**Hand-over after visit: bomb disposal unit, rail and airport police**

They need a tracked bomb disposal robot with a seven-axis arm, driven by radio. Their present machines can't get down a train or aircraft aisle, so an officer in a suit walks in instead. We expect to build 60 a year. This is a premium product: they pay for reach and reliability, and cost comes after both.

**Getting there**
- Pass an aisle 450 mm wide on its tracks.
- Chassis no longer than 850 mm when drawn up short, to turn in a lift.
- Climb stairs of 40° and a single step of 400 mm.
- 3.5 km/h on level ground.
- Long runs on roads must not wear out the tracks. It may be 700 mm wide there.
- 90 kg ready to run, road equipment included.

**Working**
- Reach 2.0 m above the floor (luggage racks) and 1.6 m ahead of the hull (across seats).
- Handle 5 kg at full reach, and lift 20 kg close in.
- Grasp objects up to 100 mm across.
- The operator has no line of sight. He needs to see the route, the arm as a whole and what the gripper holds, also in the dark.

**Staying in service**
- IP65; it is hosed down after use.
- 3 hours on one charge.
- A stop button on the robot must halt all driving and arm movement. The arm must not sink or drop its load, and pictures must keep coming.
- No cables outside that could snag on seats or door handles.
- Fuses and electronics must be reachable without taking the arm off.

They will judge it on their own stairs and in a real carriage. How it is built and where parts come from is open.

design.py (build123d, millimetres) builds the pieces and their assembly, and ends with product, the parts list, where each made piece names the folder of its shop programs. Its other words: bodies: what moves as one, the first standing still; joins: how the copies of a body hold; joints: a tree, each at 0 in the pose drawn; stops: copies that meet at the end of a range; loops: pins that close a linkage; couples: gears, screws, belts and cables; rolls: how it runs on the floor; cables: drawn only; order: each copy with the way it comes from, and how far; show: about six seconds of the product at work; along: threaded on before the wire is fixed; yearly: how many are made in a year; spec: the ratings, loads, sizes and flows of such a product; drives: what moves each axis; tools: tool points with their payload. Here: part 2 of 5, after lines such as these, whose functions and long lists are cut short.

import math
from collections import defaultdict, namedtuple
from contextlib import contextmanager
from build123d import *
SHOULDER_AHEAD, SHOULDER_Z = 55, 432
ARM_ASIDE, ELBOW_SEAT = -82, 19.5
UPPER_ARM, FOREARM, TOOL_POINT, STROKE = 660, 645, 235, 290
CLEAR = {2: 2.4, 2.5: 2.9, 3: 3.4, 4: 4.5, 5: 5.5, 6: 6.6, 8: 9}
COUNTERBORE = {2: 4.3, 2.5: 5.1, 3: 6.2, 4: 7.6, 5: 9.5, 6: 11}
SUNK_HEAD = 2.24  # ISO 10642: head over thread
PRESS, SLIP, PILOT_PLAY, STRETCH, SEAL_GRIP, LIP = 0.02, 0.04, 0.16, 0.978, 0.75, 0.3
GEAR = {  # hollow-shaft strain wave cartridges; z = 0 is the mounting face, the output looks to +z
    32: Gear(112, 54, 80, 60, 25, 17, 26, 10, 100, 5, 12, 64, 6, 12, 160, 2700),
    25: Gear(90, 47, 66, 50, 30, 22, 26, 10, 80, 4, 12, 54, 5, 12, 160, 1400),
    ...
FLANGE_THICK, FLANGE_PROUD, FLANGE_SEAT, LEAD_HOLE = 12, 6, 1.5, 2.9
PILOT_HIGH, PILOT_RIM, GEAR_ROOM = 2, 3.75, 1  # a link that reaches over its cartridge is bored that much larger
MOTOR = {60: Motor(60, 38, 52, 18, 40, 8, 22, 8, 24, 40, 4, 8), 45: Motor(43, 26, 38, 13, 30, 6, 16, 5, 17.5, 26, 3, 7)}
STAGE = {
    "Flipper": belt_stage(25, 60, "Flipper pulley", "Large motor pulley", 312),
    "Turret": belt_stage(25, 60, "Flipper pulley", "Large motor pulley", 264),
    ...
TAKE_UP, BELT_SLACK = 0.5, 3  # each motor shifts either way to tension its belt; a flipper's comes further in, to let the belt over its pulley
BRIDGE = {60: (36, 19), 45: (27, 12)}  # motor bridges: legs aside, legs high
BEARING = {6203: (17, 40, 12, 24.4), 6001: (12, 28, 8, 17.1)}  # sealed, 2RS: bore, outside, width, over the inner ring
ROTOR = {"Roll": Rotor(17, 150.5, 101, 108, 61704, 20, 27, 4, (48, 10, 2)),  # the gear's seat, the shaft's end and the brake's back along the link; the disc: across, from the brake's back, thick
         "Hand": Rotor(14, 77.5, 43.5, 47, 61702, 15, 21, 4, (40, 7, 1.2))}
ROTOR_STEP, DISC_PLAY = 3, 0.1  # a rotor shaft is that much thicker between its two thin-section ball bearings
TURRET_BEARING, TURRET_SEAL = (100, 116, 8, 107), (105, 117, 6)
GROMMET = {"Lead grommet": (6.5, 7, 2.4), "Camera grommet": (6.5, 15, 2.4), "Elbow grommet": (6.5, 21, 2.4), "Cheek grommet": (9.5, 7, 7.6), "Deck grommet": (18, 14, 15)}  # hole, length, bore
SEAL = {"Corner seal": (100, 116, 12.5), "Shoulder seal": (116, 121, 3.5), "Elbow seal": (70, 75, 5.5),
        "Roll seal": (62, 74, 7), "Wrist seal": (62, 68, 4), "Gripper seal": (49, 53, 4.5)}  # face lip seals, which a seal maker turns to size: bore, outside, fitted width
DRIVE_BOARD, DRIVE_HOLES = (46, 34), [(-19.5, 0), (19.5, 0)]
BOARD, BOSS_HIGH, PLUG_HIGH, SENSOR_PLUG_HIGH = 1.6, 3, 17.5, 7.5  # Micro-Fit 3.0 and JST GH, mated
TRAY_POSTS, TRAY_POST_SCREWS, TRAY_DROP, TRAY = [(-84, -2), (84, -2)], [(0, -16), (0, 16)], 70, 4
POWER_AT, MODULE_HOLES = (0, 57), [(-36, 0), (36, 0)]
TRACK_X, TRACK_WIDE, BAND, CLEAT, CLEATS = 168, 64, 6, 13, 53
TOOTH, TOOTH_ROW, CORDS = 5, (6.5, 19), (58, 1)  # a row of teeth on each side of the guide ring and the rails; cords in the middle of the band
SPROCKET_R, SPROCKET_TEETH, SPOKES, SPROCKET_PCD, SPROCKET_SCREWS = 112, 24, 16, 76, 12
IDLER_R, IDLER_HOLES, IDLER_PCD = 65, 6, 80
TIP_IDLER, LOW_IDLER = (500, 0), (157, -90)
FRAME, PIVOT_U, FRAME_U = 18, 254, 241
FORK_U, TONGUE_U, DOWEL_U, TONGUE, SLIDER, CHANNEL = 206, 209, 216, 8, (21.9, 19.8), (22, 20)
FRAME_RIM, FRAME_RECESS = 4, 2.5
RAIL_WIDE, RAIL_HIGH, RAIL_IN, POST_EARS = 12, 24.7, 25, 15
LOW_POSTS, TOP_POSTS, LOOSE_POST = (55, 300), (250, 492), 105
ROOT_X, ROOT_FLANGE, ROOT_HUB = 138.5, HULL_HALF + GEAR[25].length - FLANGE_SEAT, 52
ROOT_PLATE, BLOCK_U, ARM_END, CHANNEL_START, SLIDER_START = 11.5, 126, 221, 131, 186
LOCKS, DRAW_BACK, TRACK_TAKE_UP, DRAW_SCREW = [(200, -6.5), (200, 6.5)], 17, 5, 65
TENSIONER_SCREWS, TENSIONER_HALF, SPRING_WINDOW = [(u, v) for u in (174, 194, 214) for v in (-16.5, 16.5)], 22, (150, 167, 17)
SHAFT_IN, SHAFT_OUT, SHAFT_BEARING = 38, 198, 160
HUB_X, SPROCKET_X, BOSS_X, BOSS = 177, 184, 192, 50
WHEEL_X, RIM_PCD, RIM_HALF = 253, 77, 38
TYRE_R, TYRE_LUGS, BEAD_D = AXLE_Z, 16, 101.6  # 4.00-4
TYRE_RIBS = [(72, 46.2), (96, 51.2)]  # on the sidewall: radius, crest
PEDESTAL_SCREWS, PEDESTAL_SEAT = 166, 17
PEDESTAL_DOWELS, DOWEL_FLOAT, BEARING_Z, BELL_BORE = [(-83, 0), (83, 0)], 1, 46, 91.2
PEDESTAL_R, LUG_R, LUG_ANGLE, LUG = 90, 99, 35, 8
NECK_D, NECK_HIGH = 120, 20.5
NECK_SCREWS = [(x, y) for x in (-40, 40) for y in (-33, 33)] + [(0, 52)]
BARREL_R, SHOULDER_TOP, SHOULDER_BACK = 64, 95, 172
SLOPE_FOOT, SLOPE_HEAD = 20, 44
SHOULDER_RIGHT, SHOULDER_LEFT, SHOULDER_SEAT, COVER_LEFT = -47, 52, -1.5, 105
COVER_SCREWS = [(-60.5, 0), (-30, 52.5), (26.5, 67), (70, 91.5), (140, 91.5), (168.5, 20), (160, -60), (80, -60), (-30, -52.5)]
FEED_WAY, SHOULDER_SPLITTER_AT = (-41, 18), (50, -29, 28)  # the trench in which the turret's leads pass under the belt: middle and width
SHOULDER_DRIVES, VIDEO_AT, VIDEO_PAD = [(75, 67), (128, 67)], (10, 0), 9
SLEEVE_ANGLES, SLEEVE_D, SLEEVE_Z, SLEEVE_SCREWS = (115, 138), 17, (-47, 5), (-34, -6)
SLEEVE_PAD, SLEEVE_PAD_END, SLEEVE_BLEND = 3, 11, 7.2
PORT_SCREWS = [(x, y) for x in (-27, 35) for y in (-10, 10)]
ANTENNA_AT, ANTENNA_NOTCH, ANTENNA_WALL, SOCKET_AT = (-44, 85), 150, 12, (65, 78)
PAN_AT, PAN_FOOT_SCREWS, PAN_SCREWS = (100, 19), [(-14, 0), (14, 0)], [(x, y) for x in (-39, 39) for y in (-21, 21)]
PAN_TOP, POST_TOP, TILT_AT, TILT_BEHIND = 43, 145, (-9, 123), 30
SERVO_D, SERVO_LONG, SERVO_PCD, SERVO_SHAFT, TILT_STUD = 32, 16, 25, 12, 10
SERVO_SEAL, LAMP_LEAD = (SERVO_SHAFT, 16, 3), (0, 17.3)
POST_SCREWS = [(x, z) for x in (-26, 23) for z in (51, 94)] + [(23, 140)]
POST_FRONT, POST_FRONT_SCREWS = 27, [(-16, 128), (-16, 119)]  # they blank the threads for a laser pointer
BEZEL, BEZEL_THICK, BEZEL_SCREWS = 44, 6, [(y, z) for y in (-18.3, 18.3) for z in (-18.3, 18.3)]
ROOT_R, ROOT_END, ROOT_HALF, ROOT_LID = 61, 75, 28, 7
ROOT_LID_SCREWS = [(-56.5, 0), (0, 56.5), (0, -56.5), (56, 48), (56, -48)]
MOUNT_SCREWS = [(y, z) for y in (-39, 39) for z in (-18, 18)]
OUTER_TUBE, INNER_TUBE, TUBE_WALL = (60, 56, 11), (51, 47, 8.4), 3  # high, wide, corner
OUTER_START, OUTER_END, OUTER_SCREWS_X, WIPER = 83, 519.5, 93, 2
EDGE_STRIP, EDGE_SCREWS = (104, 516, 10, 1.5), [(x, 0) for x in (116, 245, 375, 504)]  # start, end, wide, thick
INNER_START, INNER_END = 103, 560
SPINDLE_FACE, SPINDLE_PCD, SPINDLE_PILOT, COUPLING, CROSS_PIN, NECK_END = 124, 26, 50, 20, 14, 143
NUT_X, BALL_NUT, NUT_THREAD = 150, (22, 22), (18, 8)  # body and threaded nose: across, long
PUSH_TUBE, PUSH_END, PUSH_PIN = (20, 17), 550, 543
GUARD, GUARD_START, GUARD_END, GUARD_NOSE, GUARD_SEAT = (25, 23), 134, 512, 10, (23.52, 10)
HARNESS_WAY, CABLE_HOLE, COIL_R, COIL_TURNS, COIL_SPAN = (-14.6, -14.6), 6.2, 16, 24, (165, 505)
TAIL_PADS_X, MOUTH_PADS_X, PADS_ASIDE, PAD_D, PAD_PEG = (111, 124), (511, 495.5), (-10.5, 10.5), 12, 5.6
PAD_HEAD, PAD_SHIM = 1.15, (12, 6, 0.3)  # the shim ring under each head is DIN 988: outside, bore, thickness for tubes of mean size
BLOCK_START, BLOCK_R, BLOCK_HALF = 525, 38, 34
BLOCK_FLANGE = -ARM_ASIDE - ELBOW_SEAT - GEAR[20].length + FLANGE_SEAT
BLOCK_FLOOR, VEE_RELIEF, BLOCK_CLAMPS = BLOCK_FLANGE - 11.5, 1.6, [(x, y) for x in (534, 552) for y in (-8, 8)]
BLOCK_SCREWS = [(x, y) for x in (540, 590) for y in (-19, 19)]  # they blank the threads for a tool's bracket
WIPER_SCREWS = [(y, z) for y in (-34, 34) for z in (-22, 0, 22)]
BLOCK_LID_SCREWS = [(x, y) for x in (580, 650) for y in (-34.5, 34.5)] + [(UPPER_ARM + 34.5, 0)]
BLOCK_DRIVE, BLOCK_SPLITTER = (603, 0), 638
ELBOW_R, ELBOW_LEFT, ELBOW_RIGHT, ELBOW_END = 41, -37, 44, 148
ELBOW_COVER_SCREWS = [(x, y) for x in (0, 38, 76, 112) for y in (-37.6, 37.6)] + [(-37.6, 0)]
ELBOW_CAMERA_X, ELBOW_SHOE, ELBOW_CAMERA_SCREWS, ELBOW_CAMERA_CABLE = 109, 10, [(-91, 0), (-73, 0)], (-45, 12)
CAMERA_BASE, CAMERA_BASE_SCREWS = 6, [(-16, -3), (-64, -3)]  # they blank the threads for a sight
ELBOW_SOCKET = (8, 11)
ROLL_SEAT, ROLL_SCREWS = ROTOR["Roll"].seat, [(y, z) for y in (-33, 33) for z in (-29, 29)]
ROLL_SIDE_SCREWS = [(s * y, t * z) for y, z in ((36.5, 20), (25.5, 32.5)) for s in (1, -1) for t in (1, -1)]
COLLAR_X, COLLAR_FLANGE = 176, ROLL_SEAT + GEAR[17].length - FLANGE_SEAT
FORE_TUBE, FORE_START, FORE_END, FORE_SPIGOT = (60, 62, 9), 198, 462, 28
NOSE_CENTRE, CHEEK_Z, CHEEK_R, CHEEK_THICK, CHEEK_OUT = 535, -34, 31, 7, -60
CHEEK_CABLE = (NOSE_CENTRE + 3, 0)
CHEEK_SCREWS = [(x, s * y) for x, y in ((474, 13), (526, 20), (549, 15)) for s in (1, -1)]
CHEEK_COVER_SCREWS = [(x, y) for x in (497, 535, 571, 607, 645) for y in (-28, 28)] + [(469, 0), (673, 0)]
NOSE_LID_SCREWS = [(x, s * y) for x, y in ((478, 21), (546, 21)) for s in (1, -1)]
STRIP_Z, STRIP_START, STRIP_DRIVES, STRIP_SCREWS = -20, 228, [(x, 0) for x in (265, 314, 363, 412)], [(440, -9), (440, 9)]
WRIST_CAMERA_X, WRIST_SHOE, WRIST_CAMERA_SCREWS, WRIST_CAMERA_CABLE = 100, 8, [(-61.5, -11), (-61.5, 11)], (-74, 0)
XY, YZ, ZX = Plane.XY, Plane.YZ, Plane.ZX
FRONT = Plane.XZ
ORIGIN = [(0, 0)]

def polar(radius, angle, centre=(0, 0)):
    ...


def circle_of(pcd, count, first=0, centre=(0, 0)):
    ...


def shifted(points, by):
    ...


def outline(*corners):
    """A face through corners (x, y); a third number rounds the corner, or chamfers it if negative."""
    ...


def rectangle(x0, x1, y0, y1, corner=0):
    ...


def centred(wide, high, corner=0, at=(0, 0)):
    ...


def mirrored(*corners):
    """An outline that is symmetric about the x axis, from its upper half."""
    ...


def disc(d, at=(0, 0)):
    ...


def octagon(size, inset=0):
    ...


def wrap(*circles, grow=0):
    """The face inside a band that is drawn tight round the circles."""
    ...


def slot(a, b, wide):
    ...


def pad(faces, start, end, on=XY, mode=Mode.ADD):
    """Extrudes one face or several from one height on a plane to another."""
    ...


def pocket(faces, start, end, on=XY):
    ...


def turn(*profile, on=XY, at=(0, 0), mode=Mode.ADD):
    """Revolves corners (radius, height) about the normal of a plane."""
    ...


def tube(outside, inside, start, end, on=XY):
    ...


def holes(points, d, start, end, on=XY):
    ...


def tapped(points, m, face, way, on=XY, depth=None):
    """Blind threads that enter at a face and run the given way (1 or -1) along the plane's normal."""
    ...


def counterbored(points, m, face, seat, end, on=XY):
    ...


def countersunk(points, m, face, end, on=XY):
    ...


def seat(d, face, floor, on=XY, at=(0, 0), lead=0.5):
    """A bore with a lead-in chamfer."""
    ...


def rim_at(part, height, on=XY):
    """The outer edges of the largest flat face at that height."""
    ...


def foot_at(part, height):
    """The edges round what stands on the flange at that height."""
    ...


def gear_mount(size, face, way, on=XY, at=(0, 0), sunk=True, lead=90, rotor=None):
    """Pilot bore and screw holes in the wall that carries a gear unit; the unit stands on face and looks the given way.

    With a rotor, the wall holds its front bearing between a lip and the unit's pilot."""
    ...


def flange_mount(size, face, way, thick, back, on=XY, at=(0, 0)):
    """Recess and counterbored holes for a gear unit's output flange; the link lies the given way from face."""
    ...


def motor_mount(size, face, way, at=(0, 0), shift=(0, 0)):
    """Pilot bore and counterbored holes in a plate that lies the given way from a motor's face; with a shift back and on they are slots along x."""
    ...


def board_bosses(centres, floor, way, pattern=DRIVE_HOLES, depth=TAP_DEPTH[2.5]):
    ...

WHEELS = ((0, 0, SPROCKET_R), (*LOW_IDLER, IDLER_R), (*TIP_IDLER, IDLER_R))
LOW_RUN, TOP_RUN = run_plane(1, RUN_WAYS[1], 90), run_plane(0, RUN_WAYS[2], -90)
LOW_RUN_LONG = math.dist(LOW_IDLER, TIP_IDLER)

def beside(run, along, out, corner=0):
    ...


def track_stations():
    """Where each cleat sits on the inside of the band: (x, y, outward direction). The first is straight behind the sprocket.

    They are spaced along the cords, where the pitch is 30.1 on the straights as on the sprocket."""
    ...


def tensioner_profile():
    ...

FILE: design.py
def make_flipper_root():
    """Turns with the gear unit's flange and carries the drive shaft's bearing. Its plate passes behind the sprocket's rim to the track tensioner. x along the flipper, z outward."""
    floor, lip = TRACK_X - SLIDER[1] / 2 - ROOT_X, SHAFT_BEARING + BEARING[6203][2] - ROOT_X
    top, half, flange = floor + CHANNEL[1], CHANNEL[0] / 2, ROOT_FLANGE - ROOT_X
    with BuildPart() as root:
        pad(wrap((0, 0, SEAL["Corner seal"][1] / 2 + 1), (BLOCK_U + 6, 0, TENSIONER_HALF)), 0, ROOT_PLATE)
        pad(wrap((0, 0, ROOT_HUB), (72, 0, 20)), ROOT_PLATE, 20)
        pad(disc(74), 20, lip + 3)
        pad(tensioner_profile(), ROOT_PLATE, top)
        seat(GEAR[25].d + GEAR_ROOM, 0, flange)
        flange_mount(25, flange, 1, 12, top)
        seat(BEARING[6203][1], flange + FLANGE_SEAT, lip)
        holes(ORIGIN, 35, lip, top)
        pocket(rectangle(CHANNEL_START, ARM_END + 10, -half, half, 3.2), floor, top)
        pocket(rectangle(CHANNEL_START, SPRING_WINDOW[1], -half - 2, half + 2, 3.2), floor, top)
        pocket([slot((u - DRAW_BACK, v), (u + TRACK_TAKE_UP, v), CLEAR[5]) for u, v in LOCKS], ROOT_PLATE, floor)
        holes([(0, TRACK_X - ROOT_X)], CLEAR[5], BLOCK_U, CHANNEL_START, YZ)
        tapped(TENSIONER_SCREWS, 3, top, -1)
    return root.part


def make_slider():
    """The tensioner's slide: the spring pushes it out, the draw screw pulls it back for a change of track, and two screws lock it. Its fork holds the frame by a bolt and a dowel."""
    side, half, gap = SLIDER[0] / 2, SLIDER[1] / 2, TONGUE / 2 + 0.05
    with BuildPart() as slider:
        pad(mirrored((SLIDER_START, side, -1), (PIVOT_U + side, side, side - 0.05)), -half, half)
        pocket(rectangle(FORK_U, PIVOT_U + 20, -gap, gap, 3.2), -side, side, FRONT)
        holes([(PIVOT_U, 0)], 8.1, -half, half)
        holes([(DOWEL_U, 0)], 6 - PRESS, -half, half)
        tapped(LOCKS, 5, -half, 1)
        holes(ORIGIN, 5, SLIDER_START, FORK_U + 1, YZ)
    return slider.part


def make_tensioner_cover():
    start, end, half = SPRING_WINDOW
    with BuildPart() as cover:
        pad(tensioner_profile(), 0, 3)
        pocket(rectangle(start, end, -half, half, 4), 0, 3)
        holes([(BLOCK_U + 9, 0)], 5.5, 0, 3)
        holes(TENSIONER_SCREWS, CLEAR[3], 0, 3)
    return cover.part


def make_pivot_cap():
    with BuildPart() as cap:
        turn((4.5, 0), (15, 0), (15, 6, -1), (SUNK_HEAD * 4, 6), (4.5, 10.5 - SUNK_HEAD * 4))
    return cap.part


def make_flipper_frame():
    """Symmetric about its middle plane, so that one frame serves all four corners."""
    low, top, half = LOW_RUN, TOP_RUN, FRAME / 2
    (strut, tip), near, far = TOP_POSTS, -FRAME_RIM, FRAME_RIM - 26
    web = outline(beside(low, 30, near, 5.2), beside(low, 322, near, 5.2), beside(low, 322, far, 5.2), beside(low, 196.5, far, 9), (296, -12, 3.2), (250, -21, 3.2), (277, -66, 11),
                  beside(low, 89, far, 11), beside(low, 30, far, 5.2))
    with BuildPart() as frame:
        pad(outline(beside(low, -22, 0, 10), beside(low, LOW_RUN_LONG + 20, 0, 10), beside(top, tip + 28, 0, 5), beside(top, tip - 14, 0, 4), beside(low, 328, -26, 8),
                    beside(low, 198, -26, 5.5), (300, -10, 5.5), (300, 12, 10), (282, 24, 5.5), beside(top, strut + 14, -7, 3.2), beside(top, strut + 22, -7, 2),
                    beside(top, strut + 22, 0, 2), beside(top, strut - 18, 0, 2), beside(top, strut - 18, -7, 2), beside(top, strut - 9, -7, 3.2), (258, 24, 5.5),
                    (FRAME_U, 16, 4), (FRAME_U, -22, 8), (272, -66, 7.5), beside(low, 88, -26, 7.5), beside(low, 24, -26, 7.5), beside(low, 22, -62, 20), beside(low, -22, -62, 20)), -half, half)
        chamfer(rim_at(frame, half) + rim_at(frame, -half), 1)
        pad(mirrored((TONGUE_U, 10, -2), (FRAME_U, 10, 3.2), (FRAME_U, 13.2), (FRAME_U + 2, 13.2)), -TONGUE / 2, TONGUE / 2)
        for side in (1, -1):
            pocket(slot((FRAME_U - 12, 0), (PIVOT_U, 0), SLIDER[0] + 0.3), side * TONGUE / 2, side * half)
            pocket(web, side * (half - FRAME_RECESS), side * half)
            for at in (TIP_IDLER, LOW_IDLER):
                seat(BEARING[6001][1] - PRESS / 2, side * half, side, at=at)
        holes([TIP_IDLER, LOW_IDLER], 24, -1, 1)
        holes([(PIVOT_U, 0)], 8.1, -half, half)
        holes([(DOWEL_U, 0)], 6 + PRESS, -half, half)
        holes([(286, 1)], 16, -half, half)
        holes([(271, 15)], 9, -half, half)
        tapped([(s, 0) for s in LOW_POSTS], 4, 0, -1, low)
        tapped([(s, 0) for s in TOP_POSTS], 4, 0, -1, top)
    return frame.part


def guide_rail(start, end, posts, wheel=0):
    """Runs between the track's rows of teeth. x along the run, z outward from the frame; its start may be hollowed to clear a wheel when the frame is drawn back."""
    with BuildPart() as rail:
        pad(outline((start, 0, 2), (end, 0, 2), (end, RAIL_HIGH, 8), (start, RAIL_HIGH, 1 if wheel else 8)), -RAIL_WIDE / 2, RAIL_WIDE / 2, FRONT)
        pocket([rectangle(s - 12, s + 12, -5, 5, 3.2) for s in posts], -RAIL_WIDE, RAIL_WIDE, FRONT)
        if wheel:
            holes([(DRAW_BACK, RAIL_IN - wheel)], 2 * wheel + 6, -RAIL_WIDE, RAIL_WIDE, FRONT)
        counterbored([(s, 0) for s in posts], 4, RAIL_HIGH, 12, 0)
    return rail.part


def make_top_rail():
    return guide_rail(40 + DRAW_BACK, 508, (LOOSE_POST, *TOP_POSTS), SPROCKET_R)


def make_low_rail():
    return guide_rail(0, LOW_RUN_LONG, LOW_POSTS)


def make_rail_post():
    """Its ears end 4.7 under the track's teeth, which rise 1.5 on a stair's edge; the rest is for the rail's wear."""
    with BuildPart() as post:
        turn((CLEAR[4] / 2, 0), (9, 0, -0.5), (9, POST_EARS, -1.5), (CLEAR[4] / 2, POST_EARS))
        pocket(centred(30, RAIL_WIDE + 0.2), 5, POST_EARS)
    return post.part


def make_idler_disc():
    """z = 0 is the middle of the frame."""
    r = IDLER_R - 0.05
    with BuildPart() as idler:
        turn((6.01, 9, -0.5), (8.5, 9), (8.5, 11), (14, 11), (14, 20), (r, 20, -0.5), (r, 30, -1), (10.5, 30), (10.5, 27), (CLEAR[6] / 2, 27), (CLEAR[6] / 2, 22), (6.01, 22))
        turn((14, 20), (60, 20), (60, 25), (14, 25), mode=Mode.SUBTRACT)
        turn((13, 29), (61, 29), (61, 30), (13, 30), mode=Mode.SUBTRACT)
        holes(circle_of(IDLER_PCD, IDLER_HOLES), 31, 20, 30)
    return idler.part


def make_idler_axle():
    with BuildPart() as axle:
        turn((0, -21), (5.995, -21, -0.5), (5.995, -1), (7.5, -1), (7.5, 1), (5.995, 1), (5.995, 21, -0.5), (0, 21))
        for side in (1, -1):
            tapped(ORIGIN, 6, side * 21, -side)
    return axle.part


def make_track_cords():
    """The endless carcass that the track is moulded over"""
    wide, thick = CORDS
    with BuildPart() as cords:
        pad(wrap(*WHEELS, grow=(BAND + thick) / 2), -wide / 2, wide / 2)
        pocket(wrap(*WHEELS, grow=(BAND - thick) / 2), -wide / 2, wide / 2)
    return cords.part


def make_track():
    half, (near, far) = TRACK_WIDE / 2, TOOTH_ROW
    cleat = Solid.make_loft([YZ.offset(x) * centred(wide, long).outer_wire() for x, wide, long in ((BAND - 2, 19, TRACK_WIDE - 1), (BAND + CLEAT, 7, TRACK_WIDE - 8))], True)
    teeth = [Solid.extrude(XY.offset(z) * mirrored((-TOOTH, 4), (2, 6.8)), (0, 0, far - near)) for z in (near, -far)]
    cords = make_track_cords()
    with BuildPart() as track:
        pad(wrap(*WHEELS, grow=BAND), -half, half)
        pocket(wrap(*WHEELS), -half, half)
        with Locations(*[Location((x, y, 0), way) for x, y, way in track_stations()]):
            add([cleat, *teeth])
        add(cords, mode=Mode.SUBTRACT)
        for side in (1, -1):  # left by the forked pins that hold the cords in the mould
            holes([polar(BAND / 2, way, (x, y)) for x, y, way in list(track_stations())[::4]], 2.5, side * half, side * (CORDS[0] / 2 - 2))
    return track.part


# ================================================================ wheel
def make_rim_half():
    """Two of these make a split rim for a 4.00-4 tyre; z = 0 is the middle of the wheel."""
    bead = BEAD_D / 2
    with BuildPart() as rim:
        turn((31, 0, -0.5), (bead, 0, -0.5), (bead, RIM_HALF - 3, 1), (59, RIM_HALF - 3, 1), (59, RIM_HALF, 1), (bead - 3, RIM_HALF, 4), (bead - 3, 4, 2), (31, 4))
        holes(circle_of(RIM_PCD, 4, 45), CLEAR[5], 0, 4)
    return rim.part


def make_wheel_hub():
    """z = 0 is the face on the sprocket hub's boss; the square pocket takes the torque."""
    flange = WHEEL_X - 4 - (BOSS_X + 8)
    with BuildPart() as hub:
        turn((0, -7), (34, -7, -1), (34, flange - 9), (44, flange - 9, -1), (44, flange), (30.98, flange), (30.98, flange + 10, -1), (26, flange + 10), (26, 97, -1), (22, 97, -0.5), (22, 22), (0, 22))
        pocket(centred(BOSS + 0.2, BOSS + 0.2, 14), -7, 0)
        holes(ORIGIN, CLEAR[8], 0, 22)
        holes(circle_of(RIM_PCD, 4, 45), 5, flange - 9, flange)
    return hub.part


def make_tyre():
    """Filled with foam, so the rim has no valve; the filling is left out"""
    bead, wide = STRETCH * BEAD_D / 2, RIM_HALF - 3
    lug = [(0, 132, -3, TYRE_R, -3, 8), (-9, 130, 18, 151.5, 20, 8), (-17, 118, 36, 147, 46, 7.5), (-18, 104, 44, 113, 50, 2)]  # angle; foot and crest as radius, z; half the crest
    with BuildPart() as tyre:
        turn((bead, -wide), (59.5, -wide), (66, -43, 8), (96, -52, 40), (131, -41, 22), (139, 0, 110), (131, 41, 22), (96, 52, 40), (66, 43, 8), (59.5, wide), (bead, wide),
             (bead, wide - 9), (68, 36), (96, 45, 34), (125, 36, 17), (132, 0, 100), (125, -36, 17), (96, -45, 34), (68, -36), (bead, 9 - wide))
        lugs = []
        for side in (1, -1):
            for r, z in TYRE_RIBS:
                turn((r - 1.2, side * (z - 3)), (r - 1.2, side * z, 0.8), (r + 1.2, side * z, 0.8), (r + 1.2, side * (z - 3)))
            rows = [Wire.make_polygon([(r0 + 2, -w - 4, side * z0), (r1, -w, side * z1), (r1, w, side * z1), (r0 + 2, w + 4, side * z0)]).rotate(Axis.Z, angle) for angle, r0, z0, r1, z1, w in lug]
            lugs += [Solid.make_loft(rows, True).rotate(Axis.Z, 360 * (k + side / 4) / TYRE_LUGS) for k in range(TYRE_LUGS)]
        add(lugs)
    return tyre.part


# ================================================================ turret and shoulder
def bridge_feet(size, centre, across=True):
    aside = BRIDGE[size][0]
    return shifted([(0, aside), (0, -aside)] if across else [(aside, 0), (-aside, 0)], centre)


def motor_bridge(size):
    """Holds a motor over its belt; z = 0 is the motor's face"""
    motor, (aside, high) = MOTOR[size], BRIDGE[size]
    with BuildPart() as bridge:
        pad(wrap((0, 0, motor.pcd / 2 + motor.m + 1.5), (0, aside, 5)), 0, motor.plate)
        pad(wrap((0, 0, motor.pcd / 2 + motor.m + 1.5), (0, -aside, 5)), 0, motor.plate)
        pad([disc(10, at) for at in bridge_feet(size, (0, 0))], motor.plate, motor.plate + high)
        motor_mount(size, 0, 1)
        holes(bridge_feet(size, (0, 0)), CLEAR[motor.m] + 2 * TAKE_UP, 0, motor.plate + high)
    return bridge.part


def make_large_motor_bridge():
    return motor_bridge(60)


def make_small_motor_bridge():
    return motor_bridge(45)


def make_pedestal():
    """Carries the turret's gear unit and, round it, the large bearing that takes the arm's tilting moment."""
    gear, race, seal = GEAR[25], TURRET_BEARING[1] / 2, TURRET_SEAL[1] / 2
    under, top, step_z = PEDESTAL_SEAT - gear.wall, PEDESTAL_SEAT + gear.length - FLANGE_SEAT - 0.8, BEARING_Z + TURRET_BEARING[2] + 1
    with BuildPart() as pedestal:
        turn((76, 0, -0.5), (PEDESTAL_R, 0), (PEDESTAL_R, 14, 4), (65, 52, 6), (62.5, top), (seal, top, -0.5), (seal, step_z), (race, step_z - 0.5), (race, BEARING_Z), (race - 3, BEARING_Z),
             (race - 3, BEARING_Z - 1), (gear.d / 2 + 0.2, BEARING_Z - 1, -0.5), (gear.d / 2 + 0.2, PEDESTAL_SEAT), (gear.pilot / 2 + 0.02, PEDESTAL_SEAT, -0.5), (gear.pilot / 2 + 0.02, under), (76, under))
        gear_mount(25, PEDESTAL_SEAT, 1, lead=-90)
        counterbored(circle_of(PEDESTAL_SCREWS, 4, 45), 5, 40, 8, 0)
        holes(PEDESTAL_DOWELS[:1], 5 + PRESS, 0, 8)
        pocket(slot(*shifted([(-DOWEL_FLOAT, 0), (DOWEL_FLOAT, 0)], PEDESTAL_DOWELS[1]), 5 + PRESS), 0, 8)  # one dowel locates, the other clocks in a slot along their line
        tapped(bridge_feet(60, (0, STAGE["Turret"].centres), False), 4, under, 1)
    return pedestal.part


def make_pedestal_lug():
    """The mark at the pedestal's foot to which the turret is zeroed; the origin is its screw."""
    back = PEDESTAL_R + 0.2 - LUG_R
    with BuildPart() as lug:
        pad(mirrored((back, 15, 2.5), (6.5, 6.5, 5)), 0, LUG)
        holes(ORIGIN, CLEAR[5], 0, LUG)
    return lug.part


def make_turret_neck():
    spigot = (BELL_BORE + PRESS) / 2
    with BuildPart() as neck:
        turn((11, FLANGE_SEAT), (GEAR[25].flange / 2 + 0.02, FLANGE_SEAT), (GEAR[25].flange / 2 + 0.02, 0, -0.5), (43, 0), (43, -3), (spigot, -3, -0.5), (spigot, 0),
             (NECK_D / 2, 0, -0.5), (NECK_D / 2, NECK_HIGH, -0.5), (14.98, NECK_HIGH), (14.98, NECK_HIGH + 3, -0.5), (11, NECK_HIGH + 3, -1))
        flange_mount(25, 0, 1, 8, NECK_HIGH)
        counterbored(NECK_SCREWS, 5, 0, 7.5, NECK_HIGH)
    return neck.part


def make_turret_bell():
    """Stands on the large bearing's inner ring and carries the neck; its length is faced to preload the bearing. z is the pedestal's"""
    bore, _, wide, _ = TURRET_BEARING
    top = PEDESTAL_SEAT + GEAR[25].length - FLANGE_SEAT
    with BuildPart() as bell:
        turn((BELL_BORE / 2, BEARING_Z), (bore / 2 - 0.01, BEARING_Z, -0.5), (bore / 2 - 0.01, BEARING_Z + wide), (TURRET_SEAL[0] / 2, BEARING_Z + wide, -0.5), (TURRET_SEAL[0] / 2, top), (BELL_BORE / 2, top, -0.3))
    return bell.part


SLOPE_ANGLE = math.degrees(math.atan2(SHOULDER_TOP - BARREL_R, SLOPE_HEAD - SLOPE_FOOT))
PORT = Plane(((SLOPE_FOOT + SLOPE_HEAD) / 2, (BARREL_R + SHOULDER_TOP) / 2, 0), (0, 0, 1), (*polar(1, SLOPE_ANGLE + 90), 0))
SLEEVE_SEATS = [Plane((*polar(BARREL_R + SLEEVE_PAD, angle), 0), (0, 0, 1), (*polar(1, angle), 0)) for angle in SLEEVE_ANGLES]


def shoulder_profile():
    r = BARREL_R
    return outline((-r, -r, r), (SHOULDER_BACK, -r, 8), (SHOULDER_BACK, SHOULDER_TOP, 20), (SLOPE_HEAD, SHOULDER_TOP, 6), (SLOPE_FOOT, r, 10.5), (-r, r, r))


def sleeve_pad():
    """Raised on the barrel along x; its flanks are blended, and meet the next pad's half way."""
    half = (SLEEVE_ANGLES[1] - SLEEVE_ANGLES[0]) / 2
    blends = [polar(BARREL_R + SLEEVE_BLEND - 0.02, side * half) for side in (1, -1)]
    return outline((0, 0), blends[1], blends[0]) - [disc(2 * SLEEVE_BLEND, at) for at in blends] - rectangle(BARREL_R + SLEEVE_PAD, 80, -20, 20)


def make_shoulder_housing():
    """x runs back from the shoulder axis, y up, z to the robot's left."""
    gear, under = GEAR[32], FRONT.offset(BARREL_R)
    floor, legs, front, back = SHOULDER_SEAT + gear.wall, STAGE["Shoulder"].centres, gear.d / 2 + 10, SHOULDER_BACK - 8
    with BuildPart() as housing:
        pad(shoulder_profile(), SHOULDER_RIGHT, SHOULDER_LEFT)
        pad([sleeve_pad().rotate(Axis.Z, angle) for angle in SLEEVE_ANGLES], SHOULDER_RIGHT, SLEEVE_PAD_END)
        pocket(outline((-57, -51, 51), (165, -51, 10.5), (165, 88, 14), (47, 88, 10.5), (23, 57, 4), (-57, 57, 57)), floor, SHOULDER_LEFT)
        holes(ORIGIN, 111, floor, SHOULDER_LEFT)
        pocket(outline((front, -50, 10.5), (legs - 8, -50, 10.5), (legs - 8, -28, 7), (legs + 8, -28, 7), (legs + 8, -50, 10.5), (back, -50, 10.5), (back, 59, 10.5), (legs + 8, 59, 10.5),
                       (legs + 8, 28, 7), (legs - 8, 28, 7), (legs - 8, 59, 10.5), (front, 59, 10.5)), SHOULDER_RIGHT + 7, floor)  # hollowed round the bridge's legs
        pocket(slot((SHOULDER_AHEAD, FEED_WAY[0]), (front + 12, FEED_WAY[0]), FEED_WAY[1]), -FEED_WAY[1] / 2, floor)
        seat(gear.d + 0.4, SHOULDER_RIGHT, SHOULDER_SEAT)
        seat(SEAL["Shoulder seal"][0], SHOULDER_RIGHT, SHOULDER_RIGHT + 4)
        gear_mount(32, SHOULDER_SEAT, -1)
        tapped(bridge_feet(60, (legs, 0)), 4, floor, -1)
        pad(slot(*shifted(DRIVE_HOLES, SHOULDER_DRIVES[0])[1:], *shifted(DRIVE_HOLES, SHOULDER_DRIVES[1])[:1], 6), floor, floor + BOSS_HIGH)
        board_bosses(SHOULDER_DRIVES, floor, 1)
        tapped(COVER_SCREWS, 3, SHOULDER_LEFT, -1)
        seat(30, 0, -3.5, under, (SHOULDER_AHEAD, 0))
        holes([(SHOULDER_AHEAD, 0)], FEED_WAY[1] - 1, 0, -BARREL_R - FEED_WAY[0], under)
        tapped([(SHOULDER_AHEAD + y, x) for x, y in NECK_SCREWS], 5, 0, -1, under, 10)
        holes(shifted(PAN_FOOT_SCREWS, PAN_AT), 4, -SHOULDER_TOP, -88, FRONT)
        holes([PAN_AT], 9, -SHOULDER_TOP, -88, FRONT)
        tapped(PORT_SCREWS, 3, 0, -1, PORT, 7.5)
        holes([(18, 0)], 14, 0, -9, PORT)  # service opening
        for flat in SLEEVE_SEATS:
            tapped([(z, 0) for z in SLEEVE_SCREWS], 3, 0, -1, flat, 8)
    return housing.part


def make_shoulder_cover():
    """z = 0 lies on the housing. It covers the shoulder's motor and two drives, cools the video transmitter, and carries its antenna in the notch."""
    deep, (notch_y, _) = COVER_LEFT - SHOULDER_LEFT, ANTENNA_AT

    def body(inset, bend, wall=0):
        r, back, top, notch = 56 - inset, 165 - inset, 83 - inset, ANTENNA_NOTCH - wall
        return outline((-r, -r, r), (notch, -r, bend), (notch, notch_y + 12 + inset, 15 - bend), (back, notch_y + 12 + inset, bend), (back, top, bend + 2),
                       (42 + inset, top, 8), (33 + inset, top - 10, 8), (33 + inset, r, 15 - bend), (-r, r, r))

    with BuildPart() as cover:
        pad(body(0, 7.5), 5, deep)
        fillet(rim_at(cover, deep), 2)
        pad(shoulder_profile(), 0, 5)
        fillet(foot_at(cover, 5), 4)
        pocket(body(4, 7.5, ANTENNA_WALL), 0, deep - 4)
        pad(centred(80, 40, 6, VIDEO_AT), deep - VIDEO_PAD, deep - 4)
        tapped(shifted(MODULE_HOLES, VIDEO_AT), 3, deep - VIDEO_PAD, 1, depth=6)
        counterbored(COVER_SCREWS, 3, 9, 5, 0)
        holes([(notch_y, ANTENNA_AT[1] - SHOULDER_LEFT)], 8, ANTENNA_NOTCH, ANTENNA_NOTCH - ANTENNA_WALL - 4, YZ)
        holes([(SOCKET_AT[0], SOCKET_AT[1] - SHOULDER_LEFT)], 12.5, 20, 33, YZ)
        holes([(SOCKET_AT[0], SOCKET_AT[1] - SHOULDER_LEFT)], 8, 33, 41, YZ)
    return cover.part


def make_shoulder_ring():
    """Pressed into the barrel; it carries the shoulder's seal."""
    lip = SEAL["Shoulder seal"][0] / 2
    with BuildPart() as ring:
        turn((56.3, -3.5), (lip + 2 * PRESS, -3.5, -0.5), (lip + 2 * PRESS, 0), (BARREL_R - 1, 0), (BARREL_R - 1, 3.5, -0.5), (lip, 3.5), (lip, 6), (56.3, 6))
    return ring.part


def make_port_cover():
    with BuildPart() as cover:
        pad(rectangle(-32, 40, -14.5, 14.5, 3), 0, 4)
        holes(PORT_SCREWS, CLEAR[3], 0, 4)
    return cover.part


def make_accessory_sleeve():
    """Takes the stem of a lamp or a sight. x along it, z = 0 its flat on the barrel."""
    r = SLEEVE_D / 2
    with BuildPart() as sleeve:
        turn((4.5, SLEEVE_Z[0]), (r, SLEEVE_Z[0], -0.5), (r, SLEEVE_Z[1], -0.5), (4.5, SLEEVE_Z[1], -0.5), on=YZ, at=(0, r - 1))
        pocket(centred(200, 30), -2, 0)
        counterbored([(z, 0) for z in SLEEVE_SCREWS], 3, SLEEVE_D, 2.5, 0)
    return sleeve.part


# ================================================================ cameras
def make_pan_foot():
    with BuildPart() as foot:
        pad(disc(44), 0, 7)
        pad(centred(90, 54, 4), 7, 14)
        counterbored(PAN_FOOT_SCREWS, 4, 14, 8, 0)
        holes(ORIGIN, 9, 0, 14)
        holes(PAN_SCREWS, 3, 7, 14)
    return foot.part


def make_pan_base():
    with BuildPart() as base:
        pad(centred(88, 52, 4), 14, PAN_TOP)
        chamfer(rim_at(base, PAN_TOP), 1)
        pocket(centred(68, 45, 7.5), 14, PAN_TOP - 5)
        counterbored(PAN_SCREWS, 3, PAN_TOP, PAN_TOP - 4, 14)
        holes(ORIGIN, SERVO_SHAFT + 1, PAN_TOP - 5, PAN_TOP)
        seat(SERVO_SEAL[1], PAN_TOP, PAN_TOP - SERVO_SEAL[2], lead=0.3)
        counterbored(circle_of(SERVO_PCD, 3), 2.5, PAN_TOP, PAN_TOP - 2.7, PAN_TOP - 5)
    return base.part

def make_camera_post():
    """The drum turns on the pan servo; the upright holds the tilt servo. x ahead, z up."""
    low = PAN_TOP + 1
    with BuildPart() as post:
        pad(rectangle(-30, POST_FRONT, low + 2, POST_TOP, 4), 1, 28, FRONT)
        pad(outline((-26.5, -1), (-21, -1, 5.2), (-21, 21, 16), (21, 21, 16), (21, -1, 5.2), (26.5, -1), (26.5, -6), (-26.5, -6)), low + 2, 80)
        pad(disc(40), low, low + 2)
        pocket(outline((-22.5, 58, 5.2), (19.5, 58, 5.2), (19.5, POST_TOP - 3.5, 12), (-27, POST_TOP - 3.5, 12), (-27, 106, 5.2), (-22.5, 100, 5.2)), 6, 28, FRONT)
        tapped(POST_SCREWS, 2.5, 28, -1, FRONT)
        holes(POST_FRONT_SCREWS, COUNTERBORE[2.5], POST_FRONT, POST_FRONT - 1.5, YZ)
        holes(POST_FRONT_SCREWS, 2.5, POST_FRONT, POST_FRONT - 9, YZ)
        holes([TILT_AT], SERVO_SHAFT + 1, 1, 6, FRONT)
        seat(SERVO_SEAL[1], 1, 1 + SERVO_SEAL[2], FRONT, TILT_AT, 0.3)
        counterbored(circle_of(SERVO_PCD, 3, 90, TILT_AT), 2.5, 1, 3.7, 6, FRONT)
        turn((0, low), ((SERVO_SHAFT + PRESS) / 2, low), ((SERVO_SHAFT + PRESS) / 2, 57), (3.75, 57.8), (3.75, 72), (0, 72), mode=Mode.SUBTRACT)
        holes([(0, 67)], 7.5, 6, 0, FRONT)
        holes([(0, 52)], 4, -21, -5, FRONT)
    return post.part


def make_post_lid():
    with BuildPart() as lid:
        pad(rectangle(-30, POST_FRONT, PAN_TOP + 3, POST_TOP, 4), 0, 3)
        holes(POST_SCREWS, CLEAR[2.5], 0, 3)
    return lid.part


def camera_room(deep):
    pocket(centred(BEZEL - 7, BEZEL - 7, 7.5), -deep, 0, YZ)
    tapped(BEZEL_SCREWS, 2.5, 0, -1, YZ)


def make_shoulder_camera_housing():
    """All three housings look along x, from the face that takes the bezel."""
    with BuildPart() as housing:
        pad(centred(BEZEL, BEZEL, 3), -78, 0, YZ)
        chamfer(rim_at(housing, -78, YZ), 1.5)
        camera_room(66)
        holes([(-TILT_BEHIND, 0)], TILT_STUD + 0.2, BEZEL / 2, BEZEL / 2 - 4, FRONT)
    return housing.part


def make_elbow_camera_housing():
    half = BEZEL / 2
    with BuildPart() as housing:
        pad(outline((0, -half), (0, half), (-100, half, 8), (-100, -half)), -half, half, FRONT)
        chamfer([e for side in (1, -1) for e in rim_at(housing, side * half, FRONT) if e.center().X < -0.1], 1)
        camera_room(62)
        counterbored(ELBOW_CAMERA_SCREWS, 4, half, -10, -half)
        holes([ELBOW_CAMERA_CABLE], 6.5, -half, -16)
    return housing.part


def make_elbow_camera_base():
    """z = 0 lies on the housing."""
    with BuildPart() as base:
        pad(rectangle(-100, BEZEL_THICK, -BEZEL / 2, BEZEL / 2, 1), -CAMERA_BASE, 0)
        holes(ELBOW_CAMERA_SCREWS, CLEAR[4], -CAMERA_BASE, 0)
        holes([ELBOW_CAMERA_CABLE], GROMMET["Elbow grommet"][0], -CAMERA_BASE, 0)
        for side in (1, -1):
            tapped(CAMERA_BASE_SCREWS, 3, side * BEZEL / 2, -side, FRONT)
    return base.part


def make_wrist_camera_housing():
    with BuildPart() as housing:
        pad(outline((0, -22), (0, 22), (-30, 22, 4), (-96, -8, 2), (-96, -22, 2)), -BEZEL / 2, BEZEL / 2, FRONT)
        chamfer([e for side in (1, -1) for e in rim_at(housing, side * BEZEL / 2, FRONT) if e.center().X < -0.1], 1)
        camera_room(32)
        counterbored(WRIST_CAMERA_SCREWS, 3, 22, -12, -22)
        holes([WRIST_CAMERA_CABLE], 6.5, -22, -10.5)
        holes([(0, -14)], 5.5, -32, -75, YZ)
    return housing.part


def make_camera_bezel():
    with BuildPart() as bezel:
        pad(centred(BEZEL, BEZEL, 3), 0, BEZEL_THICK)
        holes(ORIGIN, 40.2, 3, BEZEL_THICK)
        holes(ORIGIN, 28.1, 0, 3)
        holes([LAMP_LEAD], 2.2, 0, 3)
        counterbored(BEZEL_SCREWS, 2.5, BEZEL_THICK, 3.4, 0)
    return bezel.part


def make_elbow_camera_shoe():
    with BuildPart() as shoe:
        pad(wrap((-48, 0, 20), (-90, 8, 8), (-90, -8, 8)), -ELBOW_SHOE, 0)
        holes(ELBOW_CAMERA_SCREWS, CLEAR[4], -ELBOW_SHOE, 0)
        holes([ELBOW_CAMERA_CABLE], 6.5, -ELBOW_SHOE, 0)
    return shoe.part


def make_wrist_camera_shoe():
    with BuildPart() as shoe:
        pad(wrap((-28, 0, 18), (-74, 9, 7), (-74, -9, 7)), -WRIST_SHOE, 0)
        holes(WRIST_CAMERA_SCREWS, CLEAR[3], -WRIST_SHOE, 0)
        holes([WRIST_CAMERA_CABLE], 6.5, -WRIST_SHOE, 0)
    return shoe.part


# ================================================================ upper arm
def root_profile():
    return mirrored((-ROOT_R, ROOT_R, ROOT_R), (8, ROOT_R, 57), (ROOT_END, 50))


def make_arm_root():
    """z = 0 is the middle of the upper arm, +z toward the shoulder housing."""
    with BuildPart() as root:
        pad(root_profile(), -ROOT_HALF, ROOT_HALF)
        pocket(mirrored((-52, 52, 52), (8, 52, 49), (ROOT_END - 12, 42, 10.5)), -ROOT_HALF, ROOT_HALF - 9.5)
        flange_mount(32, ROOT_HALF, -1, 6, 0)
        holes(ORIGIN, 30, 0, ROOT_HALF)
        tapped(ROOT_LID_SCREWS, 3, -ROOT_HALF, 1)
        holes(MOUNT_SCREWS, 5, ROOT_END, ROOT_END - 13, YZ)
        seat(SPINDLE_PILOT, ROOT_END, ROOT_END - 3.5, YZ)
        holes(ORIGIN, 33, ROOT_END, ROOT_END - 13, YZ)
        holes([HARNESS_WAY], CABLE_HOLE, ROOT_END, ROOT_END - 13, YZ)
    return root.part


def make_arm_root_lid():
    with BuildPart() as lid:
        pad(root_profile(), -ROOT_LID, 0)
        chamfer(rim_at(lid, -ROOT_LID), 1)
        pocket(mirrored((-52, 52, 52), (8, 52, 49), (ROOT_END - 12, 42, 10.5)), 2.5 - ROOT_LID, 0)
        counterbored(ROOT_LID_SCREWS, 3, -ROOT_LID, -4, 0)
    return lid.part


OUTER_SCREWS = [(on, side, side * across / 2, [(OUTER_SCREWS_X, v) for v in aside])  # on each flat of the outer tube: plane, side, height, places
                for on, across, aside in ((XY, OUTER_TUBE[1], (-11, 11)), (FRONT, OUTER_TUBE[0], (-10, 0, 10))) for side in (1, -1)]


def tube_corners(size):
    """Planes on a tube's four corner flats, the upper two first: x along the tube, the normal outward."""
    high, wide, corner = size
    return [Plane((0, s * (high - corner) / 2, t * (wide - corner) / 2), (1, 0, 0), (0, s, t)) for s in (1, -1) for t in (1, -1)]


EDGE_SEATS = tube_corners(OUTER_TUBE)[:2]
# The pads that carry the arm's moment sit in the tubes' corners, from where the load runs along the walls and doesn't bend them. Those on the tail's sides take the twist.
# At full stroke with 5 kg, 1510 N at the mouth give 100 MPa in the walls and 170 at a peg's hole; the tubes are 6061-T6, which yields at 240.
MOUTH_PADS = [(flat, [(x, 0) for x in MOUTH_PADS_X]) for flat in tube_corners(OUTER_TUBE)]
TAIL_PADS = ([(flat, [(x, 0) for x in TAIL_PADS_X]) for flat in tube_corners(INNER_TUBE)]
             + [(Plane((0, 0, side * INNER_TUBE[1] / 2), (1, 0, 0), (0, 0, side)), [(x, y) for x in TAIL_PADS_X for y in PADS_ASIDE]) for side in (1, -1)])


def make_spindle_mount():
    """Carries the outer tube on its spigot, and the telescope's gearmotor and the screw's guard in its neck. Like all spigots in the tubes, it is milled to suit the batch's bore"""
    with BuildPart() as mount:
        pad(centred(96, 2 * ROOT_HALF, 4), ROOT_END, OUTER_START, YZ)
        pad(octagon(OUTER_TUBE, TUBE_WALL + 0.1), OUTER_START, INNER_START, YZ)
        chamfer(rim_at(mount, INNER_START, YZ), 1)
        pad(octagon(INNER_TUBE, TUBE_WALL + 0.6), INNER_START, NECK_END, YZ)
        chamfer(rim_at(mount, NECK_END, YZ), 0.5)
        pad(disc(SPINDLE_PILOT - PILOT_PLAY), ROOT_END - 3, ROOT_END, YZ)
        holes(ORIGIN, 32.4, ROOT_END - 3, SPINDLE_FACE, YZ)
        holes(ORIGIN, 18.1, SPINDLE_FACE, GUARD_START, YZ)
        holes(ORIGIN, GUARD[0] + 0.2, GUARD_START, NECK_END, YZ)
        holes(circle_of(SPINDLE_PCD, 4, 45), CLEAR[3], SPINDLE_FACE, SPINDLE_FACE + 6, YZ)
        pocket([slot((0, 0), at, 6.5) for at in circle_of(SPINDLE_PCD, 4, 45)], SPINDLE_FACE + 6, NECK_END, YZ)
        holes([(SPINDLE_FACE + CROSS_PIN, 0)], 4.5, -30, 30, FRONT)
        counterbored(MOUNT_SCREWS, 5, OUTER_START, OUTER_START - 3, ROOT_END, YZ)
        holes([HARNESS_WAY], CABLE_HOLE, ROOT_END - 3, NECK_END, YZ)
        for on, side, flat, points in OUTER_SCREWS:
            tapped(points, 4, flat - side * (TUBE_WALL + 0.1), -side, on, 11 if len(points) == 3 else 10)
    return mount.part


def tube_section(size):
    return Face(octagon(size).outer_wire(), [octagon(size, TUBE_WALL).outer_wire()])


def pad_holes(seats):
    for flat, points in seats:
        holes(points, PAD_PEG - 0.08, 0, -TUBE_WALL, flat)


def make_outer_tube():
    with BuildPart() as outer:
        pad(tube_section(OUTER_TUBE), OUTER_START, OUTER_END, YZ)
        for on, side, flat, points in OUTER_SCREWS:
            countersunk(points, 4, flat, flat - side * 2 * TUBE_WALL, on)
        pad_holes(MOUTH_PADS)
        for flat in EDGE_SEATS:
            holes(EDGE_SCREWS, 2.5, 0, -TUBE_WALL, flat)
    return outer.part


def make_edge_strip():
    """Takes the knocks on each of the outer tube's upper edges."""
    start, end, wide, thick = EDGE_STRIP
    with BuildPart() as strip:
        pad(rectangle(start, end, -wide / 2, wide / 2, 2), 0, thick)
        holes(EDGE_SCREWS, CLEAR[2.5], 0, thick)
    return strip.part


def make_tube_wiper():
    """Bonded to the outer tube's end; its lip is tight on the inner tube"""
    with BuildPart() as wiper:
        pad(octagon(OUTER_TUBE), 0, WIPER)
        pocket(octagon(INNER_TUBE, 0.5), 0, WIPER)
    return wiper.part


def make_inner_tube():
    with BuildPart() as inner:
        pad(tube_section(INNER_TUBE), INNER_START, INNER_END, YZ)
        pad_holes(TAIL_PADS)
        holes(BLOCK_CLAMPS, CLEAR[8], -INNER_TUBE[1], 0)
    return inner.part


def make_slide_pad():
    """Sixteen are pressed into the inner tube's tail and eight into the outer tube's mouth. Shim rings under their heads set the play of each pair of tubes"""
    with BuildPart() as slide:
        turn((0, -TUBE_WALL), (PAD_PEG / 2, -TUBE_WALL, -0.5), (PAD_PEG / 2, 0), (PAD_D / 2, 0), (PAD_D / 2, PAD_HEAD, -0.4), (0, PAD_HEAD))
    return slide.part


def make_screw_guard():
    """Stands still round the ball screw and its nut, and carries the harness's coil. z is the upper arm's x"""
    with BuildPart() as guard:
        tube(*GUARD, GUARD_START, GUARD_END)
        holes(ORIGIN, GUARD_SEAT[0], GUARD_END, GUARD_END - GUARD_SEAT[1])
    return guard.part


def make_guard_nose():
    """Rides on the push tube, and leads the coil from it onto the guard; z = 0 is the guard's end"""
    bore, spigot = PUSH_TUBE[0] / 2 + 0.2, GUARD_SEAT[0] / 2 + 0.04
    with BuildPart() as nose:
        turn((bore, -8), (spigot, -8, -0.3), (spigot, 0), (GUARD[0] / 2, 0), (GUARD[0] / 2, 3), (bore + 0.5, GUARD_NOSE), (bore, GUARD_NOSE))
    return nose.part


def make_push_tube():
    """Screwed on the ball nut's nose, M18 x 1, and pinned in the head plug. z is the upper arm's x"""
    start = NUT_X + BALL_NUT[1]
    with BuildPart() as push:
        tube(*PUSH_TUBE, start, PUSH_END)
        holes(ORIGIN, NUT_THREAD[0], start, start + NUT_THREAD[1] + 4)
        holes([(0, PUSH_PIN)], 5 + PRESS, -PUSH_TUBE[0], PUSH_TUBE[0], YZ)
    return push.part


def vee(inset, relief, corner, back):
    """The inner tube's section, or its bore: the two corner flats toward the elbow's gear stay where they are, and all other faces stand off."""
    high, wide, flat = INNER_TUBE
    y, z, both = high / 2 - inset + relief, wide / 2 - inset + relief, (high + wide) / 2 - flat - inset * math.sqrt(2)
    return outline((y, both - y, corner), (both - z, z, corner), (z - both, z, corner), (-y, both - y, corner), (-y, -z, back), (y, -z, back))


def make_head_plug():
    """Takes the push tube. Four set screws drive it into two corners of the inner tube, and so wedge the tube into the elbow block's vee"""
    start = BLOCK_START + 3
    with BuildPart() as plug:
        pad(vee(TUBE_WALL, -0.3, 0, -7), start, INNER_END, YZ)
        chamfer(rim_at(plug, INNER_END, YZ), 0.5)
        seat(PUSH_TUBE[0] + 0.1, start, PUSH_END, YZ)
        holes([HARNESS_WAY], CABLE_HOLE, start, INNER_END, YZ)
        holes([(PUSH_PIN, 0)], 5 - PRESS, -30, 30, FRONT)
    return plug.part


def block_profile(start=BLOCK_START):
    return mirrored((start, BLOCK_R), (UPPER_ARM + BLOCK_R, BLOCK_R, BLOCK_R))


def make_elbow_block():
    with BuildPart() as block:
        pad(block_profile(), 3 - BLOCK_HALF, BLOCK_HALF)
        pad(rectangle(BLOCK_START, INNER_END + 12, -BLOCK_R, BLOCK_R), -BLOCK_HALF, 3 - BLOCK_HALF)
        pocket(mirrored((INNER_END + 14, 31, 7.5), (UPPER_ARM + 31, 31, 31)), -BLOCK_HALF, BLOCK_FLOOR - BOSS_HIGH)
        pocket(mirrored((BLOCK_DRIVE[0] + DRIVE_HOLES[0][0] + 3.5, 31, 7.5), (UPPER_ARM + 31, 31, 31)), BLOCK_FLOOR - BOSS_HIGH, BLOCK_FLOOR)
        seat(GEAR[20].d + GEAR_ROOM, BLOCK_HALF, BLOCK_FLANGE, at=(UPPER_ARM, 0), lead=0.3)
        flange_mount(20, BLOCK_FLANGE, -1, 6, BLOCK_FLOOR, at=(UPPER_ARM, 0))
        holes([(UPPER_ARM, 0)], 20, BLOCK_FLOOR, BLOCK_FLANGE)
        board_bosses([BLOCK_DRIVE], BLOCK_FLOOR, -1)
        tapped(BLOCK_LID_SCREWS, 2.5, 3 - BLOCK_HALF, 1)
        pocket(vee(0, VEE_RELIEF, 5.2, 7.5), BLOCK_START, INNER_END, YZ)
        holes([HARNESS_WAY], CABLE_HOLE + 2, INNER_END, INNER_END + 15, YZ)
        tapped(WIPER_SCREWS, 2.5, BLOCK_START, 1, YZ)
        holes(BLOCK_CLAMPS, 8, -BLOCK_HALF, 0)
        tapped(BLOCK_SCREWS, 3, BLOCK_HALF, -1, depth=7.5)
    return block.part


def make_elbow_block_lid():
    with BuildPart() as lid:
        pad(block_profile(INNER_END + 12.3), -3, 0)
        holes(BLOCK_LID_SCREWS, CLEAR[2.5], -3, 0)
    return lid.part


def make_mouth_plate():
    """Closes the elbow block round the inner tube."""
    with BuildPart() as plate:
        pad(centred(2 * BLOCK_R, 2 * BLOCK_HALF, 2), 0, 3)
        pocket(octagon(INNER_TUBE, -0.3), 0, 3)
        holes(WIPER_SCREWS, CLEAR[2.5], 0, 3)
    return plate.part


# ================================================================ forearm
def elbow_profile(end):
    return mirrored((-ELBOW_R, ELBOW_R, ELBOW_R), (end, ELBOW_R))


def make_elbow_housing():
    floor = ELBOW_SEAT - GEAR[20].wall
    with BuildPart() as housing:
        pad(elbow_profile(ELBOW_END), ELBOW_LEFT, -ELBOW_LEFT)
        pad(disc(2 * ELBOW_R - 2), -ELBOW_LEFT, ELBOW_RIGHT - 1.5)
        pocket(mirrored((-34.2, 34.2, 34.2), (100, 34.2, 7.5)), ELBOW_LEFT, floor)
        pocket(rectangle(43, 90, -20, 20, 10.5), floor, -ELBOW_LEFT - 6)
        seat(GEAR[20].d + 0.4, ELBOW_RIGHT - 1.5, ELBOW_SEAT)
        gear_mount(20, ELBOW_SEAT, 1)
        tapped(bridge_feet(45, (STAGE["Elbow"].centres, 0)), 3, floor, 1)
        tapped(ELBOW_COVER_SCREWS, 2.5, ELBOW_LEFT, 1)
        seat(66 + SLIP, ELBOW_END, 96, YZ)
        tapped(ROLL_SCREWS, 4, ELBOW_END, -1, YZ)
        tapped(ROLL_SIDE_SCREWS, 3, ELBOW_END, -1, YZ)
        holes([(ELBOW_CAMERA_X + x, 0) for x, _ in ELBOW_CAMERA_SCREWS], 4, -ELBOW_R, -33, FRONT)
        holes([(ELBOW_CAMERA_X + ELBOW_CAMERA_CABLE[0], -ELBOW_CAMERA_CABLE[1])], 6.5, -ELBOW_R, -33, FRONT)
    return housing.part


def make_elbow_cover():
    """z = 0 lies on the housing; the crown covers the elbow motor."""
    with BuildPart() as cover:
        pad(mirrored((-32, 32, 32), (104, 32, 8)), -19, -4)
        chamfer(rim_at(cover, -19), 2)
        pad(mirrored((-ELBOW_R, ELBOW_R, ELBOW_R), (118, ELBOW_R, 5)), -4, 0)
        fillet(foot_at(cover, -4), 3)
        pocket(outline((86, -20), (108, -20), (108, -9)), -ELBOW_R, ELBOW_R, FRONT)
        pocket(mirrored((-29, 29, 29), (101, 29, 5.2)), -8, 0)
        pocket(mirrored((-29, 29, 29), (86, 29, 5.2)), -16, -8)
        counterbored(ELBOW_COVER_SCREWS, 2.5, -4, -2, 0)
        pad(disc(13, ELBOW_SOCKET), -16, -11)
        holes([ELBOW_SOCKET], 8, -19, -11)
    return cover.part


def make_roll_nose():
    """Seat of the forearm roll's gear unit, motor and brake. z is the forearm's x."""
    gear, front = GEAR[17], COLLAR_X - SEAL["Roll seal"][2]
    back = ROLL_SEAT - gear.wall
    with BuildPart() as nose:
        turn((30.01, 106, -0.5), (33, 106, -1), (33, ELBOW_END), (52, ELBOW_END), (52, ELBOW_END + 3), (38, front), (gear.d / 2 + 0.2, front, -0.5), (gear.d / 2 + 0.2, ROLL_SEAT),
             (0, ROLL_SEAT), (0, back), (29.5, back), (29.5, back - 5), (30.01, back - 5))
        pad(centred(2 * ELBOW_R, -2 * ELBOW_LEFT), 100, 180, mode=Mode.INTERSECT)
        gear_mount(17, ROLL_SEAT, 1, sunk=False, lead=-90, rotor=ROTOR["Roll"])
        pocket(slot((0, 100), (0, back - 3.5), 6.5), 28, 34, FRONT)
        counterbored(ROLL_SCREWS, 4, front, ELBOW_END + 5, ELBOW_END)
        counterbored(ROLL_SIDE_SCREWS, 3, front, ELBOW_END + 6, ELBOW_END)
    return nose.part


def rotor_bearings(name):
    """Where the rear bearing, in the brake's body, and the front one, in the gear's wall, begin."""
    rotor = ROTOR[name]
    return rotor.brake + 0.5, rotor.seat - PILOT_HIGH - rotor.wide


def rotor_shaft(name):
    """Hollow; it runs in two ball bearings and carries rotor, encoder ring and the wave generator's stub. The brake's disc floats on its two flats"""
    rotor = ROTOR[name]
    gear, (rear, front) = GEAR[rotor.gear], rotor_bearings(name)
    journal, r, end, stub = (rotor.bore - PRESS) / 2, (rotor.bore + ROTOR_STEP) / 2, front + rotor.wide, rotor.seat - gear.reach - 0.5
    with BuildPart() as shaft:
        turn((gear.bore / 2, rotor.start), (journal, rotor.start, -0.5), (journal, rear + rotor.wide), (r, rear + rotor.wide), (r, front), (journal, front), (journal, end, -0.3),
             ((gear.shaft + SLIP) / 2, end, -0.3), ((gear.shaft + SLIP) / 2, stub), (gear.bore / 2, stub))
        pocket([rectangle(s * (rotor.bore / 2 + DISC_PLAY), s * (r + 1), -r, r) for s in (1, -1)], rear + rotor.wide, rotor.brake + rotor.disc[1] + 3)
    return shaft.part


def make_roll_rotor_shaft():
    return rotor_shaft("Roll")


def make_hand_rotor_shaft():
    return rotor_shaft("Hand")


def make_roll_collar():
    """z is the forearm's x."""
    end = FORE_START + FORE_SPIGOT
    with BuildPart() as collar:
        turn((7, COLLAR_X), (38, COLLAR_X, -0.5), (38, FORE_START, -0.5), (7, FORE_START))
        pocket([outline((s * FORE_TUBE[1] / 2, FORE_START), (s * 39, FORE_START - 10), (s * 39, FORE_START)) for s in (1, -1)], -38, 38, YZ)
        pad(octagon(FORE_TUBE, TUBE_WALL + 0.1), FORE_START, end)
        chamfer(rim_at(collar, end), 1)
        holes(ORIGIN, 42, COLLAR_FLANGE + 12, end)
        holes(ORIGIN, 14, COLLAR_X, end)
        seat(GEAR[17].d + GEAR_ROOM, COLLAR_X, COLLAR_FLANGE)
        flange_mount(17, COLLAR_FLANGE, 1, 6, COLLAR_FLANGE + 12)
        for side in (1, -1):
            holes([(y, FORE_START + 14) for y in (-14, 14)], 4, side * 28, side * 12, YZ)
    return collar.part


FORE_SCREWS = [(x, z) for x in (FORE_START + 14, FORE_END - 9) for z in (-14, 14)]


def make_forearm_tube():
    with BuildPart() as forearm:
        pad(tube_section(FORE_TUBE), FORE_START, FORE_END, YZ)
        for side in (1, -1):
            countersunk(FORE_SCREWS, 4, side * FORE_TUBE[0] / 2, side * 20, FRONT)
    return forearm.part


WRIST_MOTOR_X = FOREARM - STAGE["Wrist"].centres


def nose_profile():
    r = FORE_TUBE[0] / 2
    return mirrored((FORE_END, r), (NOSE_CENTRE + r, r, r))


def make_forearm_nose():
    """Ends the forearm's tube, houses the wrist motor and carries the cheek."""
    right, spigot = FORE_TUBE[1] / 2, FORE_END - FORE_SPIGOT
    with BuildPart() as nose:
        pad(nose_profile(), CHEEK_Z, right)
        pad(octagon(FORE_TUBE, TUBE_WALL + 0.1), spigot, FORE_END, YZ)
        pocket(rectangle(spigot, spigot + 12, -30, 30), STRIP_Z, 30)
        holes([(WRIST_MOTOR_X, 0)], 45, CHEEK_Z, right)
        pocket(slot((WRIST_MOTOR_X, 0), (NOSE_CENTRE + 6, 0), 15), CHEEK_Z, right)
        tapped(CHEEK_SCREWS, 4, CHEEK_Z, 1)
        tapped(NOSE_LID_SCREWS, 2.5, right, -1)
        holes(STRIP_SCREWS, 3, STRIP_Z, -30)
        holes([(0, 19)], 12.5, spigot + 12, WRIST_MOTOR_X - 20, YZ)
        for side in (1, -1):
            tapped(FORE_SCREWS[2:], 4, side * 26.9, -side, FRONT)
    return nose.part


def make_nose_lid():
    with BuildPart() as lid:
        pad(mirrored((FORE_END + 8, 28, 10), (NOSE_CENTRE + 28, 28, 28)), 0, 6)
        chamfer(rim_at(lid, 6), 2)
        counterbored(NOSE_LID_SCREWS, 2.5, 6, 3, 0)
    return lid.part


def make_board_strip():
    """Carries the drives of forearm roll, wrist and gripper inside the forearm's tube, and leads their heat into the nose"""
    with BuildPart() as strip:
        pad(rectangle(STRIP_START, FORE_END - FORE_SPIGOT + 11.5, -19, 19, 3), 0, TRAY)
        board_bosses(STRIP_DRIVES, TRAY, 1, depth=TRAY + BOSS_HIGH)
        holes(STRIP_SCREWS, CLEAR[3], 0, TRAY)
    return strip.part


def cheek_profile(inset=0):
    return slot((WRIST_MOTOR_X - 1, 0), (FOREARM, 0), 2 * (CHEEK_R - inset))


def make_cheek():
    """The single arm that carries the wrist; z = 0 is its inner face."""
    with BuildPart() as cheek:
        pad(cheek_profile(), -CHEEK_THICK, 0)
        gear_mount(17, 0, 1, at=(FOREARM, 0), lead=180)
        motor_mount(45, 0, -1, (WRIST_MOTOR_X, 0), (TAKE_UP, TAKE_UP))
        counterbored(CHEEK_SCREWS, 4, -CHEEK_THICK, 4 - CHEEK_THICK, 0)
        holes([CHEEK_CABLE], GROMMET["Cheek grommet"][0], -CHEEK_THICK, 0)
        holes(CHEEK_COVER_SCREWS, 2, -CHEEK_THICK, 0)
    return cheek.part
